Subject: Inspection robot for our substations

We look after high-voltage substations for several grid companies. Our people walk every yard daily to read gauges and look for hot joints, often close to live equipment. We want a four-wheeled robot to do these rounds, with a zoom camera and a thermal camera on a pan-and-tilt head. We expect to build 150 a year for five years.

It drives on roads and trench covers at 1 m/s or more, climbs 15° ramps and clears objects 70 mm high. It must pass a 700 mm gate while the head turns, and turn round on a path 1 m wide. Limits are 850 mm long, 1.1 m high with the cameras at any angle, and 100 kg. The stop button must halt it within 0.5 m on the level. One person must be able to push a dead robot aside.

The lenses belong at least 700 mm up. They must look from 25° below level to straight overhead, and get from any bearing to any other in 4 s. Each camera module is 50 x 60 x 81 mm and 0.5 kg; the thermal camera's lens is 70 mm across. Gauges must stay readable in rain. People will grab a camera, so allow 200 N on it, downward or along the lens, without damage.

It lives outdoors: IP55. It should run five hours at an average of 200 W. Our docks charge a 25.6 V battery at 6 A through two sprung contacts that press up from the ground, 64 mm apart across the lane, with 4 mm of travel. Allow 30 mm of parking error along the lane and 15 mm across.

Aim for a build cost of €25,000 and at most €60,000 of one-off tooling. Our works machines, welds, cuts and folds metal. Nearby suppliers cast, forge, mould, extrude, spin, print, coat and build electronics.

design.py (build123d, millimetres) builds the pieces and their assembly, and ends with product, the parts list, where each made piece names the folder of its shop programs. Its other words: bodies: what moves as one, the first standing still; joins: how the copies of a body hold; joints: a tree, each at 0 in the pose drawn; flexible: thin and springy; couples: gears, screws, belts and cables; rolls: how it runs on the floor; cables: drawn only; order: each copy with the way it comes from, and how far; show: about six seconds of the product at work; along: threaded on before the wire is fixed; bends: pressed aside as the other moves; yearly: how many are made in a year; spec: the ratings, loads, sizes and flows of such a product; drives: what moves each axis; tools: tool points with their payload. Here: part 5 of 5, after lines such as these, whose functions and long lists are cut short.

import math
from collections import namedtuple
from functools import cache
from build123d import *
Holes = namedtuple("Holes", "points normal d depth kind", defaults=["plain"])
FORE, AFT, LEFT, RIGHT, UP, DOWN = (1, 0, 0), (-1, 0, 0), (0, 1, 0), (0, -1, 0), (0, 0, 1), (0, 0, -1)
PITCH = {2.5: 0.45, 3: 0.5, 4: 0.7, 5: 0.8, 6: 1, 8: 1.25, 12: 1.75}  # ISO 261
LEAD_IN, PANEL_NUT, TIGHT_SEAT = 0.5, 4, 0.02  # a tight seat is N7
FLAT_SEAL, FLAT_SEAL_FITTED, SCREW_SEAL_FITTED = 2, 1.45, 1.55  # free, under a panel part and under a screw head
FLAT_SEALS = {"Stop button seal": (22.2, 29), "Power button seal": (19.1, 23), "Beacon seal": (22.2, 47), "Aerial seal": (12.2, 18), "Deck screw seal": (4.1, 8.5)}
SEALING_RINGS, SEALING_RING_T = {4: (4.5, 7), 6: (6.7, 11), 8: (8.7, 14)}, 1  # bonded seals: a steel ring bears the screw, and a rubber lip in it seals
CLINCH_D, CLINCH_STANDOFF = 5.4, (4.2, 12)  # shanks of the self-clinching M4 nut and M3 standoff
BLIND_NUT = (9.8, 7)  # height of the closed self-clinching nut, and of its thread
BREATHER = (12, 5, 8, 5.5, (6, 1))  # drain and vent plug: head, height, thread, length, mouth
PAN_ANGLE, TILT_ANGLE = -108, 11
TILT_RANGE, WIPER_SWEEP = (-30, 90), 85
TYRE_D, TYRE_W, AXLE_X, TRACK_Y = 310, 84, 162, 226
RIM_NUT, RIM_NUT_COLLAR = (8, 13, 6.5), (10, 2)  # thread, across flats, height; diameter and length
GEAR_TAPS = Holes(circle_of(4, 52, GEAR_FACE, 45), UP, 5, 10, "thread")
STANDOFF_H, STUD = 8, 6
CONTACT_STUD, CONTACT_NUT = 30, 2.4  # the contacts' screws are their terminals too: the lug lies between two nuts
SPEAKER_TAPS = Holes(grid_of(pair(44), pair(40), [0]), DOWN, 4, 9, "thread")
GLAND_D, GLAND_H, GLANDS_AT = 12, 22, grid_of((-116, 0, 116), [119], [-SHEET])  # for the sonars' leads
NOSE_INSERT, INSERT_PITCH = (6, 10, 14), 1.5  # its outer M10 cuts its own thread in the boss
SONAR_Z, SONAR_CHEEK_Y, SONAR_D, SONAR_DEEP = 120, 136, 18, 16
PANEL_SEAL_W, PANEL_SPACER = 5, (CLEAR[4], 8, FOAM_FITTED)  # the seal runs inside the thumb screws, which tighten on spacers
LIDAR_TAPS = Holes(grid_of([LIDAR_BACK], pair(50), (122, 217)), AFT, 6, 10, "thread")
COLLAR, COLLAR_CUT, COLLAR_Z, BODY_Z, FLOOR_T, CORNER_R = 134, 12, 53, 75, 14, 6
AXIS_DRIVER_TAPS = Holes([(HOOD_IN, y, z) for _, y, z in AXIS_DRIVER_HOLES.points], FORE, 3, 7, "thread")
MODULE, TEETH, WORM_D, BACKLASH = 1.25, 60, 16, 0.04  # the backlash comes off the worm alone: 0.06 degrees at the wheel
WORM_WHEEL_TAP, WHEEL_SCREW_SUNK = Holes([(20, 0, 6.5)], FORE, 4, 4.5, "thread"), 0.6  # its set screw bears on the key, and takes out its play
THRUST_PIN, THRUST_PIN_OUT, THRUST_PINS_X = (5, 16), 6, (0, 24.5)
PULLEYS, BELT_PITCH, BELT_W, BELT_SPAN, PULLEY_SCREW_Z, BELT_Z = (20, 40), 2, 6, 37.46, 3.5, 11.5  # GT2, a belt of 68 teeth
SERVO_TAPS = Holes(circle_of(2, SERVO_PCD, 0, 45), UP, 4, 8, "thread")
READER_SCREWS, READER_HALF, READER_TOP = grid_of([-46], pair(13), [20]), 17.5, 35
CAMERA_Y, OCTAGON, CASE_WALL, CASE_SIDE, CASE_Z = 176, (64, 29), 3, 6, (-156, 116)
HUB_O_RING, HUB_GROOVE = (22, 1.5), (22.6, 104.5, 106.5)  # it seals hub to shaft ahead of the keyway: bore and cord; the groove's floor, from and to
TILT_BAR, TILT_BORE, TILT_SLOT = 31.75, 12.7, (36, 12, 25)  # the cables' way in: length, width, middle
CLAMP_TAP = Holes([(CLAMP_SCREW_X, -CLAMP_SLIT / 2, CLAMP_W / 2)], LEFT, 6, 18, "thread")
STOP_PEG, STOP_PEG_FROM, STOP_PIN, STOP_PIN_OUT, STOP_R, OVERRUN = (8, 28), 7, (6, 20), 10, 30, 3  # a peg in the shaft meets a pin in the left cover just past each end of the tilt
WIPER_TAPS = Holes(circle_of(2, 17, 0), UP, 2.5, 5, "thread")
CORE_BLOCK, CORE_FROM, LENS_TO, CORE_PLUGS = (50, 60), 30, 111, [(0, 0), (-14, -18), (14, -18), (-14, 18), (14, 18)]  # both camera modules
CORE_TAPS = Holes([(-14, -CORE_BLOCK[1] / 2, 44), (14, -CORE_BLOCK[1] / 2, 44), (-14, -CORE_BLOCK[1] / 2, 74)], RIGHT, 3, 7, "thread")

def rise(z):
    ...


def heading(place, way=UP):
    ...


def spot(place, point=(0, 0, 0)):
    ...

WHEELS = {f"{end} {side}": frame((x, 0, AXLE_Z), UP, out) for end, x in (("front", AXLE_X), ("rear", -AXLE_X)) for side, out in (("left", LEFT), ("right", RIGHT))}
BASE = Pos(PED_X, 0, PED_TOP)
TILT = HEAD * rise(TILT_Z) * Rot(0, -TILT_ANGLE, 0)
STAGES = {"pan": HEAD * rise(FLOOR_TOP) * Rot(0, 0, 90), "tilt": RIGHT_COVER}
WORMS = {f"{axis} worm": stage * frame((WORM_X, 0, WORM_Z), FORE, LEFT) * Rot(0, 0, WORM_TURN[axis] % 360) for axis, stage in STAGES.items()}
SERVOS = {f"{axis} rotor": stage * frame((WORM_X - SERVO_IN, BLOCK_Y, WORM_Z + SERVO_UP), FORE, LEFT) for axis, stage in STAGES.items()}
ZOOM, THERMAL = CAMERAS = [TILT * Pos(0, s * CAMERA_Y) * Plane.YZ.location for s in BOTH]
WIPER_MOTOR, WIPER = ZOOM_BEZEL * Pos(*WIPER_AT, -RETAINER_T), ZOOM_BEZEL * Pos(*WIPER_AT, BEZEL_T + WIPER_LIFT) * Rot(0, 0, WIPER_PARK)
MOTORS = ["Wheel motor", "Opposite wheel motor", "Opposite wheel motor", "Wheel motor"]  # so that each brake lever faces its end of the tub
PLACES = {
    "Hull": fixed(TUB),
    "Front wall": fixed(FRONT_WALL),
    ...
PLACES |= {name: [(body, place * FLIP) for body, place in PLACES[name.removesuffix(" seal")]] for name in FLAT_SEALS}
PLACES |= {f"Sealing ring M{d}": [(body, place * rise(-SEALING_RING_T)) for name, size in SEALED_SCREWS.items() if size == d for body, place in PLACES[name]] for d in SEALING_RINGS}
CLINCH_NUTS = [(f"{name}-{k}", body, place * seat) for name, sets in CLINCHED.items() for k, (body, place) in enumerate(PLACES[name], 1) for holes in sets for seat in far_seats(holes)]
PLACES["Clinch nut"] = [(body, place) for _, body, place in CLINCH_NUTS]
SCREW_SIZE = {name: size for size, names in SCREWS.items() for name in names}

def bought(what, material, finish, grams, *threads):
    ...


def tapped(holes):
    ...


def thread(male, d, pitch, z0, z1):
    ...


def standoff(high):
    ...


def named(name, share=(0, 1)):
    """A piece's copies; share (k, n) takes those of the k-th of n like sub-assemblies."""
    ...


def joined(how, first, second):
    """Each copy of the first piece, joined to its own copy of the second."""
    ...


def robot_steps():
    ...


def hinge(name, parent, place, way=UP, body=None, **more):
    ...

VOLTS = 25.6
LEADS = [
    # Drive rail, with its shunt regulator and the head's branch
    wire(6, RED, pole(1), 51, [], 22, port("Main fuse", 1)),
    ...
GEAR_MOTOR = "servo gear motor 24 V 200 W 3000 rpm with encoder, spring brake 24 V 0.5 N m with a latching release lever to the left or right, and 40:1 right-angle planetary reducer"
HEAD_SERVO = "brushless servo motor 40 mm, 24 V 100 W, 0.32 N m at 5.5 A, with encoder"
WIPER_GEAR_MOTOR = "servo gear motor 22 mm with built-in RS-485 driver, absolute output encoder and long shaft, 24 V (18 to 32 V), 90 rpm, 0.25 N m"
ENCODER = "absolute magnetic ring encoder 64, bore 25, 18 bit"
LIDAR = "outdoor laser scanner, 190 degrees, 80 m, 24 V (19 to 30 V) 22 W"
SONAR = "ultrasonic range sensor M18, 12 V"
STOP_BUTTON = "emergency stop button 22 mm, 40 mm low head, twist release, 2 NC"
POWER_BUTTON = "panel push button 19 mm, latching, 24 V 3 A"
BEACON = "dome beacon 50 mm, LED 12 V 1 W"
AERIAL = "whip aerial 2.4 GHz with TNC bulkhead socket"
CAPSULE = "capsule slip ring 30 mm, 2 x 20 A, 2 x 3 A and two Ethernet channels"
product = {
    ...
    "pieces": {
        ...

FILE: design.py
        **{name: {"bought": f"{standard} M{d}x{length}", "finish": "stainless steel"} for name, (standard, d, length) in SCREW_SIZE.items()},
        **{f"{name} bearing {ring} ring": {"bought": f"BEARING {size}"} for name, size in (("Axle", 6204), ("Pan", 6005), ("Tilt", 6005)) for ring in ("inner", "outer")},
        **{f"Worm bearing {ring} ring": bought("angular contact ball bearing 708 AC, 8 x 22 x 7", "bearing steel 100Cr6", "steel", grams) for ring, grams in (("inner", 3), ("outer", 9))},
        "Worm shim": bought("shim ring 16 x 22 x 0.3, steel, DIN 988", "steel", "steel", 0.4),
        "Worm wheel": bought("throated worm wheel, module 1.25, 60 teeth, for a one-start right-hand worm, CuSn12, bore 25 H7 with keyway 8 P9 x 3.3 to DIN 6885 and an M4 set screw hole over it", "phosphor bronze", "bronze", 410, tapped(WORM_WHEEL_TAP)),
        "Axle nut": {"bought": "ISO7040 M12", "finish": "#a39a5e zinc steel"},
        "Axle washer": bought("heavy washer DIN 6340, 13 x 35 x 5", "steel C45", "#a39a5e zinc steel", 32),
        "Rim nut": bought("hexagon press nut M8 with knurled collar, stainless", "stainless steel 303", "stainless steel", 5, thread(False, 8, PITCH[8], -RIM_NUT_COLLAR[1], RIM_NUT[2])),
        "Contact screw": {"bought": f"ISO10642 M3x{CONTACT_STUD}", "material": "brass C360", "finish": "brass"},
        "Contact nut": {"bought": "ISO4032 M3", "material": "brass C360", "finish": "brass"},
        "Clinch nut": {"bought": "CLINCH M4", "finish": "stainless steel"},
        "Hatch nut": bought("blind self-clinching nut M4, closed end, stainless", "stainless steel 303", "stainless steel", 1.6, thread(False, 4, PITCH[4], -0.9, BLIND_NUT[1])),
        "Tray standoff": {"bought": f"STANDOFF M3x{CLINCH_STANDOFF[1]}", "finish": "stainless steel"},
        "Thrust pin": {"bought": "ISO2338 {}x{}".format(*THRUST_PIN)},
        "Stop peg": {"bought": "ISO2338 {}x{}".format(*STOP_PEG)},
        "Stop pin": {"bought": "ISO2338 {}x{}".format(*STOP_PIN)},
        "Hub O-ring": {"bought": "ORING {}x{}".format(*HUB_O_RING)},
        "Clamp collar": bought("slit clamp collar 28 x 48 x 15 for an M6 screw, aluminium", "aluminium 7075-T6", "aluminium", 45, tapped(CLAMP_TAP)),
        "Tilt shim": bought("shim ring 37 x 47 x 0.5, steel, DIN 988", "steel", "steel", 2.5),
        **{f"Sealing ring M{d}": bought(f"bonded seal M{d}, {bore} x {outside} x {SEALING_RING_T}, stainless ring with nitrile lip", "stainless steel 304", "stainless steel", round(outside**2 / 380, 2))
           for d, (bore, outside) in SEALING_RINGS.items()},
        "Reducer key": bought("parallel key DIN6885 A 5 x 5 x 20, steel C45", "steel C45", "steel", 3.7),
        "Axle key": bought("parallel key DIN6885 A 5 x 5 x 20, steel C45", "steel C45", "steel", 3.7),
        "Hub key": bought("parallel key DIN6885 A 6 x 6 x 20, steel C45", "steel C45", "steel", 5.3),
        "Worm wheel key": bought("low parallel key DIN6885-3 A 8 x 5 x 20, steel C45", "steel C45", "steel", 5.7),
        "Camera key": bought("parallel key DIN6885 A 4 x 4 x 20, steel C45", "steel C45", "steel", 2.4),
        "Housing circlip": bought("bore circlip DIN 472 47 x 1.75, groove 49.5 x 1.85", "spring steel", "blackened steel", 6.481),
        "Spindle circlip": bought("shaft circlip DIN 471 25 x 1.2, groove 23.9 x 1.3", "spring steel", "blackened steel", 1.838),
        "Axle seal": bought("rotary shaft seal 28 x 40 x 7, type A, nbr", "rubber NBR", "black rubber", 10),
        "Tilt seal": bought("rotary shaft seal 25 x 40 x 7, type A, nbr", "rubber NBR", "black rubber", 12),
        "Pan seal": bought("rotary shaft seal 30 x 40 x 7, type A, nbr", "rubber NBR", "black rubber", 10),
        "Wiper O-ring": {"bought": "ORING 4x1.5"},
        "Nose insert": bought("self-tapping threaded insert M6, outside M10 x 1.5, 14 long, brass", "brass C360", "brass", 5,
                              thread(False, 6, PITCH[6], 0, NOSE_INSERT[2]), thread(True, NOSE_INSERT[1], -INSERT_PITCH, 0, NOSE_INSERT[2])),
        **{name: bought(f"flat EPDM sealing washer {bore} x {outside} x {FLAT_SEAL}", "rubber EPDM", "black rubber", round((outside**2 - bore**2) / 530, 1))
           for name, (bore, outside) in FLAT_SEALS.items()},
        "Gland": {"bought": "GLAND M12"},
        "Gland nut": {"bought": "ISO4035 M12x1.5", "finish": "stainless steel"},
        "Drain": bought("labyrinth drain and breather plug M12 x 1.5 with its seal, IP66", "PA6", "black plastic", 4, thread(True, GLAND_D, 1.5, 0, -10)),
        "Drain nut": bought("castellated lock nut M12 x 1.5 for a drain plug", "PA6", "black plastic", 1, thread(False, GLAND_D, 1.5, 0, 6)),
        **{name: bought(f"{kind} plug M8 x 1.25 with its seal, IP66", "PA6", finish, 1, thread(True, BREATHER[2], PITCH[BREATHER[2]], 0, -BREATHER[3]))
           for name, kind, finish in (("Hatch drain", "labyrinth drain", "black plastic"), ("Vent plug", "membrane vent", "grey plastic"))},
        "Hatch gasket": bought("self-adhesive soft EPDM foam strip 6 x 5", "foam", "black rubber", 5),
        "Tub seal": bought("self-adhesive soft EPDM foam strip 6 x 6", "foam", "black rubber", 15),
        "Front deck seal": bought("self-adhesive soft EPDM foam strip 5 x 3 with a low-friction skin", "foam", "black rubber", 2),
        "Rear deck seal": bought("self-adhesive soft EPDM foam strip 5 x 3 with a low-friction skin", "foam", "black rubber", 2),
        "Panel seal": bought("self-adhesive soft EPDM foam strip 5 x 3", "foam", "black rubber", 2),
        "Panel spacer": bought("spacer washer {} x {} x {}, aluminium".format(*PANEL_SPACER), "aluminium", "aluminium", 0.2),
        "Slot grommet": bought("split oval rubber grommet for a slot {} x {}".format(*TILT_SLOT), "rubber EPDM", "black rubber", 1),
        "Scanner seal": bought("self-adhesive soft EPDM foam strip 3 x 3", "foam", "black rubber", 1),
        "Bulkhead trim": bought("rubber edge trim for 8 mm plate", "rubber EPDM", "black rubber", 5),
        "Middle way trim": bought("rubber edge trim with upstand for 3.5 mm sheet", "rubber EPDM", "black rubber", 18),
        "Rear way trim": bought("rubber edge trim with upstand for 3.5 mm sheet", "rubber EPDM", "black rubber", 9),
        "Pole boot": bought("insulating terminal boot, 16 mm", "rubber EPDM", "black rubber", 5),
        "Board standoff": standoff(STANDOFF_H),
        "Sunshade standoff": standoff(STANDOFF_H),
        "Reader standoff": standoff(READER_SCREWS[0][2]),
        "Thumb screw": bought("knurled thumb screw M4 x 10, plastic head 14 x 8, with a nylon locking patch", "stainless steel 303", "black plastic", 3, thread(True, 4, PITCH[4], 0, -10)),
        "Tyre": bought("ribbed pneumatic tyre 310 x 84 with inner tube, for a 6 inch split rim, at 1 to 1.5 bar", "rubber", "black rubber", 1100),
        "Tyre valve": bought("bent valve TR87 of the inner tube, with its cap", "brass C360", "brass", 8),
        **dict.fromkeys(MOTORS, bought(GEAR_MOTOR, "aluminium", "black paint", 1300)),
        "Wheel reducer": bought(GEAR_MOTOR, "steel", "steel", 1400, tapped(GEAR_TAPS)),
        "Reducer shaft": bought(GEAR_MOTOR, "alloy steel 42CrMo4", "steel", 85),
        "Wheel driver": bought("servo driver 24 V (18 to 48 V), 10 A rated, 30 A peak, CANopen, with quick-stop and safe-torque-off inputs and a separately fed brake output", "aluminium", "dark grey paint", 250),
        "Battery": bought("LiFePO4 battery pack 25.6 V 50 Ah with BMS protection, thermistor, charge counter and RS-485 port, flame-retardant case", "ABS V0", "dark grey plastic", 11500),
        "Main fuse": bought("pull-out fuse holder and isolator with 80 A and 15 A fuses, 32 V", "PA6", "red plastic", 110),
        "Contactor": bought("DC contactor 100 A with precharge stage and mirror contact, 24 V coil", "PA6", "black plastic", 220),
        "Distribution block": bought("distribution block 100 A with five 15 A and one 20 A blade fuses and a negative bus", "PA6", "grey plastic", 130),
        "Safety relay": bought("two-channel safety relay 24 V with instant and off-delayed contacts and manual reset", "PA6", "yellow plastic", 160),
        "Shunt regulator": bought("shunt regulator 30 V with its resistor, 12 A for 2 s", "aluminium", "aluminium", 120),
        "Stabiliser": bought("buck-boost DC-DC converter, 18 to 36 V in, 24 V 3 A out within 2 %, current-limited", "aluminium", "aluminium", 110),
        "Wiper fuse": bought("plug-in fuse holder with a 1 A fuse 5 x 20, 32 V, bus passed through", "PA6", "black plastic", 5),
        "Computer": bought("fanless industrial computer 9 to 36 V, 20 W", "aluminium", "dark grey paint", 1300),
        "Motion controller": bought("motion controller with CAN and I/O, 12 V 3 W", "aluminium", "blue paint", 200),
        "Network switch": bought("seven-port Ethernet switch 12 V 2 W", "aluminium", "grey paint", 180),
        "Converter": bought("isolated DC-DC converter 24 V to 12 V, 8 A", "aluminium", "aluminium", 220),
        "Radio": bought("802.11n wireless bridge, three aerial ports, 12 V 5 W", "aluminium", "grey paint", 140),
        "Inertial unit": bought("inertial measurement unit 12 V", "aluminium", "orange paint", 30),
        "Scanner back": bought(LIDAR, "aluminium", "black paint", 1700, tapped(LIDAR_TAPS)),
        "Scanner front": bought(LIDAR, "aluminium", "#dddbcb paint", 1300),
        "Scanner hood": bought(LIDAR, "PC", "#0c0d12 plastic", 700),
        "Sonar": bought(SONAR, "PBT-GF30", "dark grey plastic", 12, thread(True, SONAR_D, 1, 0, -SONAR_DEEP)),
        "Sonar transducer": bought(SONAR, "PBT-GF30", "white plastic", 2),
        "Sonar nut": bought("panel nut M18 x 1", "PA6", "black plastic", 1, thread(False, SONAR_D, 1, 0, PANEL_NUT)),
        "Loudspeaker": bought("weatherproof loudspeaker in its box with brass inserts, 8 ohm 5 W", "ASA", "black plastic", 280, tapped(SPEAKER_TAPS)),
        "Microphone": bought("outdoor microphone with preamplifier, 12 V", "aluminium", "black paint", 350),
        "Stop button": bought(STOP_BUTTON, "PA6", "black plastic", 14, thread(True, 22, 1.5, 0, -13)),
        "Stop button head": bought(STOP_BUTTON, "PA6", "red plastic", 14),
        "Stop button nut": bought(STOP_BUTTON, "PA6", "grey plastic", 2, thread(False, 22, 1.5, 0, PANEL_NUT)),
        "Stop button contacts": bought(STOP_BUTTON, "PA6", "grey plastic", 28),
        "Power button": bought(POWER_BUTTON, "stainless steel 304", "stainless steel", 25, thread(True, 19, 1, 0, -15)),
        "Power button nut": bought("panel nut M19 x 1", "stainless steel 304", "stainless steel", 5, thread(False, 19, 1, 0, PANEL_NUT)),
        "Beacon": bought(BEACON, "PC", "black plastic", 30, thread(True, 22, 1.5, 0, -15)),
        "Beacon dome": bought(BEACON, "PC", "#c3cfcb plastic", 12),
        "Beacon nut": bought("panel nut M22 x 1.5", "PA6", "black plastic", 2, thread(False, 22, 1.5, 0, PANEL_NUT)),
        "Aerial": bought(AERIAL, "stainless steel 304", "stainless steel", 45, thread(True, 12, 1, 0, -12)),
        "Aerial boot": bought(AERIAL, "PA6", "black plastic", 5),
        "Aerial nut": bought("panel nut M12 x 1", "stainless steel 304", "stainless steel", 3, thread(False, 12, 1, 0, PANEL_NUT)),
        "Slip ring": bought(CAPSULE, "PBT-GF30", "black plastic", 35),
        "Slip ring rotor": bought(CAPSULE, "PBT-GF30", "black plastic", 4),
        "Encoder ring": bought(ENCODER, "stainless steel 430", "blackened steel", 160),
        "Encoder reader": bought(ENCODER, "zinc", "zinc", 30),
        "Head motor": bought(HEAD_SERVO, "aluminium", "black paint", 400, tapped(SERVO_TAPS)),
        "Head motor shaft": bought(HEAD_SERVO, "steel C45", "steel", 20),
        "Head driver": bought("two-axis servo driver 24 V (18 to 48 V), 2 x 6 A rated, 15 A peak, RS-485, separate logic supply", "aluminium", "dark grey paint", 70, tapped(AXIS_DRIVER_TAPS)),
        "Motor pulley": bought("timing pulley GT2, 20 teeth, 6 mm belt, bore 8", "aluminium 6061", "aluminium", 4.7, tapped(Holes([(8, 0, PULLEY_SCREW_Z)], FORE, 3, 4))),
        "Worm pulley": bought("timing pulley GT2, 40 teeth, 6 mm belt, bore 8", "aluminium 6061", "aluminium", 14.7, tapped(Holes([(9, 0, PULLEY_SCREW_Z)], FORE, 3, 5))),
        "Belt": bought("timing belt round-tooth 2 mm, 6 wide, endless, 136 long, 68 teeth", "rubber", "black rubber", 1) | {"flexible": True},
        "Zoom camera": bought("network zoom camera module 1080p, 30x, with RS-485, lamp and heater ports, 12 V 5 W", "aluminium", "black paint", 380, tapped(CORE_TAPS)),
        "Thermal imager": bought("radiometric uncooled thermal camera 640 x 480 with lens, Ethernet and heater port, 12 V 4 W", "aluminium", "black paint", 480, tapped(CORE_TAPS)),
        "Glass window": bought("coated glass window 56 x 3", "glass", "clear", 18),
        "Germanium window": bought("coated germanium window 82 x 3", "germanium", "#23212e plastic", 80),
        "Fill lamp": bought("sealed infrared LED spot 20 mm, 12 V 1 W", "aluminium", "#7d8088 paint", 14),
        "Heater": bought("self-adhesive PTC heater 12 V 5 W with thermostat and thermal fuse", "aluminium", "aluminium", 20),
        "Wiper motor": bought(WIPER_GEAR_MOTOR, "steel", "steel", 85, tapped(WIPER_TAPS)),
        "Wiper shaft": bought(WIPER_GEAR_MOTOR, "stainless steel 303", "stainless steel", 2.4),
        "Wiper blade": bought("wiper rubber with a stiffened back, 48 long", "rubber EPDM", "black rubber", 1),
    },
    "bodies": {body: [copy for name, places in PLACES.items() for copy, (owner, _) in zip(named(name), places) if owner == body]
               for body in ("chassis", *WHEELS, "head", "cameras", *WORMS, *SERVOS, "wiper")},
    "joins": [
        *(join for name in ("Front wall", "Rear wall", "Side plate", "Bulkhead") for join in joined("weld", name, "Hull")),  # TIG
        *([bulkhead, plate, "weld"] for bulkhead in named("Bulkhead") for plate in named("Side plate")),
        *joined("weld", "Tray ledge", "Bulkhead"),
        *joined("weld", "Lifting eye", "Side plate"),
        *joined("solder", "Contact screw", "Charge contact"),
        *([nut, sheet, "press"] for nut, (sheet, *_) in zip(named("Clinch nut"), CLINCH_NUTS)), *joined("press", "Tray standoff", "Power tray"), *joined("press", "Hatch nut", "Hull"),
        *([pin, seat, "press"] for k, seat in enumerate(("Head floor-1", "Right cover-1")) for pin in named("Thrust pin", (k, 2))),
        *joined("press", "Stop peg", "Tilt shaft"), *joined("press", "Stop pin", "Left cover"),
        *joined("clamp", "Clamp collar", "Camera hub"), *joined("clamp", "Camera hub", "Tilt shaft"),
        *joined("press", "Pole boot", "Battery"), *joined("press", "Rim nut", "Outer rim"), *joined("press", "Wiper fuse", "Head driver"),
        *joined("glue", "Tyre valve", "Tyre"),  # vulcanised to the tube
        *([rail, plate, "glue"] for k, plate in enumerate(("Deck plate-1", "Top plate-1")) for rail in named("Rail", (k, 2))),  # polyurethane, which seals too
        *([rail, post, "glue"] for k, rail in enumerate(named("Rail")) for post in named("Post")[k % 2::2]),
        *joined("glue", "Front deck seal", "Deck plate"), *joined("glue", "Rear deck seal", "Deck plate"),
        *joined("glue", "Panel seal", "Side panel"), *joined("glue", "Panel spacer", "Side panel"), *joined("glue", "Scanner seal", "Scanner back"),
        *joined("press", "Axle bearing inner ring", "Axle"), *joined("press", "Axle seal", "Bearing housing"),
        *joined("press", "Pan bearing inner ring", "Pan spindle"), *joined("press", "Pan seal", "Pan collar"),
        *joined("press", "Worm bearing inner ring", "Worm"),
        *joined("snap", "Housing circlip", "Bearing housing"), *joined("snap", "Spindle circlip", "Pan spindle"),
        *([f"Tilt {part}-{k}", f"{side} cover-1", "press"] for k, side in ((1, "Right"), (2, "Left")) for part in ("seal", "bearing outer ring")),
        ["Encoder ring-1", "Pan spindle-1", "glue"], ["Encoder ring-2", "Tilt shaft-1", "glue"],  # on the shafts themselves, so that they read past the keys
        *joined("glue", "Hatch gasket", "Battery hatch"), *joined("glue", "Slot grommet", "Tilt shaft"),
        *([gasket, f"{side} housing-1", "glue"] for k, side in enumerate(("Right", "Left")) for gasket in named("Camera gasket", (k, 2))),
        *joined("glue", "Slip ring rotor", "Wire tube"),  # a dab of silicone, which lets go when the slip ring is changed
        *joined("glue", "Tub seal", "Deck plate"), *joined("glue", "Battery pad", "Power tray"),
        *joined("glue", "Fill lamp", "Zoom bezel"), *joined("glue", "Wiper blade", "Wiper arm"),
        *joined("glue", "Glass window", "Zoom bezel"), *joined("glue", "Germanium window", "Thermal bezel"),  # bedded in silicone
        ["Heater-1", "Right housing-1", "glue"], ["Heater-2", "Left housing-1", "glue"],
        # The screws hold what follows; a film of sealant, which parts again, only keeps the rain out
        *joined("glue", "Bearing housing", "Hull"), *joined("glue", "Pan spindle", "Pan base"), *joined("glue", "Deck bar", "Deck plate"), *joined("glue", "Name plate", "Head shell"),
        *([f"{end} panel-1", other, "glue"] for k, end in enumerate(("Rear", "Front")) for other in ("Deck plate-1", "Top plate-1", *named("Post", (k, 2)))),
        *joined("glue", "Post", "Deck plate"), *joined("glue", "Post", "Top plate"), *joined("glue", "Head shell", "Head floor"), *joined("glue", "Head floor", "Pan collar"),
        ["Camera hub-1", "Right housing-1", "glue"], ["Camera hub-2", "Left housing-1", "glue"],
    ],
    "joints": [
        *(hinge(name, "chassis", place * rise(TRACK_Y), UP if "left" in name else DOWN) for name, place in WHEELS.items()),
        hinge("pan", "chassis", BASE * rise(BODY_Z), body="head"),
        hinge("tilt", "head", TILT, RIGHT, "cameras", range=[end - TILT_ANGLE for end in TILT_RANGE]),
        *(hinge(name, "head", place) for name, place in (WORMS | SERVOS).items()),
        hinge("wiper", "cameras", WIPER, DOWN, range=[0, WIPER_SWEEP]),
    ],
    "couples": [
        *({"follows": f"{axis} worm", "drive": axis, "ratio": TEETH, "between": [f"Worm-{k}", f"Worm wheel-{k}"]} for k, axis in enumerate(STAGES, 1)),
        *({"follows": f"{axis} rotor", "drive": f"{axis} worm", "between": [f"Motor pulley-{k}", f"Worm pulley-{k}"], "belt": f"Belt-{k}"} for k, axis in enumerate(STAGES, 1)),
    ],
    "bends": [["Wiper blade-1", "Glass window-1"], ["Wiper blade-1", "Zoom bezel-1"]],
    # Stopping: the rear wheels would lift at 30 N m on each front wheel. The drivers brake with 23 at most, the spring brakes with 0.5 x 40 / 0.9 = 22.
    # Pan and tilt: 0.32 N m x 2 x 0.95 x 60 x 0.3 = 11 N m with a mesh friction of 0.17; the lead of 4.5 degrees locks from 0.08.
    #   10 N m press the flanks with about 300 MPa. A hand on a camera thrusts a worm with 940 N, and its bearing stands 3 kN.
    "drives": [
        *({"joint": name, "by": [f"Wheel reducer-{k}", f"Reducer shaft-{k}"], "rated": 23, "peak": 35, "speed": 450, "brake": True} for k, name in enumerate(WHEELS, 1)),
        {"joint": "pan", "by": ["Head motor-1", "Head motor shaft-1"], "rated": 10, "peak": 20, "speed": 60},
        {"joint": "tilt", "by": ["Head motor-2", "Head motor shaft-2"], "rated": 10, "peak": 20, "speed": 30},
        {"joint": "wiper", "by": ["Wiper motor-1", "Wiper shaft-1"], "rated": 0.25, "peak": 0.5, "speed": 180},
    ],
    "tools": [{"on": copy, "at": spot(camera, (0, 0, LENS_TO)), "payload_kg": 0.5} for copy, camera in (("Zoom camera-1", ZOOM), ("Thermal imager-1", THERMAL))],
    "rolls": {"along": FORE, "wheels": [[name, f"Tyre-{k}"] for k, name in enumerate(WHEELS, 1)]},
    # Rails
    #   Battery, 25.6 V 50 Ah, 100 A: charged at 6 A through the floor contacts and the power board's ideal diode, which loses 0.2 W and blocks a reversed dock.
    #   Drive rail, 25.6 V, 50 A rated, 80 A peak: battery, 80 A fuse, contactor and distribution block in 10 mm2, then a 15 A fuse and 2 x 1.5 mm2 to each wheel driver.
    #     The shunt regulator holds it under 30 V when the motors feed back and the battery is full or cut off.
    #   Head's drive branch, 25.6 V, 10 A rated, 20 A peak: distribution block, 20 A fuse, 2 x 2.5 mm2, the slip ring's 20 A rings, a 30 A plug at the head driver.
    #   System rail, 25.6 V, 7.5 A: battery, 15 A fuse, power board, whose MOSFET the power button switches. Blade fuses feed converter, scanner, stabiliser and head board.
    #   Stop circuit, 24 V, 2 A: 5 A fuse, stabiliser, safety relay, and through it the contactor's coil and the four brakes. It stays at 24 V from 20 to 29.2 V of the battery.
    #   12 V, 8 A: converter to computer, motion controller, network switch and radio.
    #   Head's system branch, 25.6 V, 1.3 A: 2 A fuse, the slip ring's 3 A rings, head board. That feeds the head driver's logic, and makes 12 V 2 A for the cameras
    #     and 3.3 V 0.1 A for its controller and the ring encoders. No drive hangs on it.
    # Loads
    #   Each wheel motor (10 A, 15 A peak) and its brake (0.4 A): its own driver and the driver's brake output, by the orange 4 x 1.5 + 2 x 0.5 lead.
    #   Each wheel encoder: the same driver, by the green lead. The drivers hang on the motion controller's CAN ports.
    #   Stop button, category 1 of IEC 60204-1: both NC contacts go to the safety relay. By the yellow leads it starts the wheel drivers' ramp of 2 m/s2 at once.
    #     After 0.7 s it opens their safe-torque-off inputs, the brakes' supply and the contactor, which cuts all seven drives.
    #     The operator resets it through the motion controller, by the grey lead, and only if the contactor's mirror contact has closed.
    #   Pan and tilt motors (5 A, limited to 10 A) with their encoders: the head driver, one hybrid lead each. Ring encoders: the head board.
    #   Wiper servo (0.3 A): drive branch and bus, looped through the head driver and a 1 A fuse, where its 0.25 mm2 lead begins; it strokes and parks by its absolute encoder.
    #   Sonars, beacon and inertial unit: motion controller. Scanner: power board and network switch. Loudspeaker and microphone: computer.
    #   The battery tells the computer its charge, current and temperature by RS-485; a charging current means that it has docked.
    #   Each camera: 12 V from the head board and its own Ethernet link to the switch, through tilt shaft and slip ring.
    #   Fill lamps and heaters: the ports of the camera modules. The heaters only keep dew off, some 7 K above the air. There is no fan.
    # Each lead is tied to its neighbours at the trimmed ways, and is 200 mm longer than drawn where it enters the pedestal
    # The head board's leads lie in loops, which let the left cover come 70 mm out, off the shaft, to be unplugged.
    # Leads enter the tilt shaft with their small plug first, 11 across at most. Those of sonars and scanner get their inner plug after the gland.
    "cables": LEADS,
    # Service: the end covers slide 7 mm out from under bars and ribs, and lift off; under them lie drivers, gear motors and all four brakes' release levers, which latch open for pushing a dead robot.
    # Behind the side panels lie the electronics and, through the deck plate's ways, isolator, blade fuses and the battery's poles.
    # A hoist lifts the robot by its four eyes, under the end covers, onto trestles. With its poles undone, the battery is lowered on its hatch by a lift table.
    "order": robot_steps(),
    "show": [
        {"move": {"roll": 500, "pan": 50}, "seconds": 1.2},
        {"move": {"pan": 108, "tilt": 45}, "seconds": 1.5},
        {"move": {"wiper": WIPER_SWEEP}, "seconds": 0.5},
        {"move": {"wiper": 0}, "seconds": 0.5},
        {"move": {"pan": 190, "tilt": -20}, "seconds": 2.2},
        {"move": {"roll": 1000, "pan": 120, "tilt": 0}, "seconds": 1.2},
    ],
    "spec": {
        "grams": 80000, "volts": VOLTS, "watts": 200, "run_hours": 5, "ip": 55, "hot": dict.fromkeys(named("Heater"), 45),
        "loads": [{"on": "Left housing-1", "newtons": 200, "way": way, "at": spot(THERMAL, (0, 0, CASE_Z[0]))} for way in (DOWN, heading(THERMAL))],  # a hand on a camera
    },
}
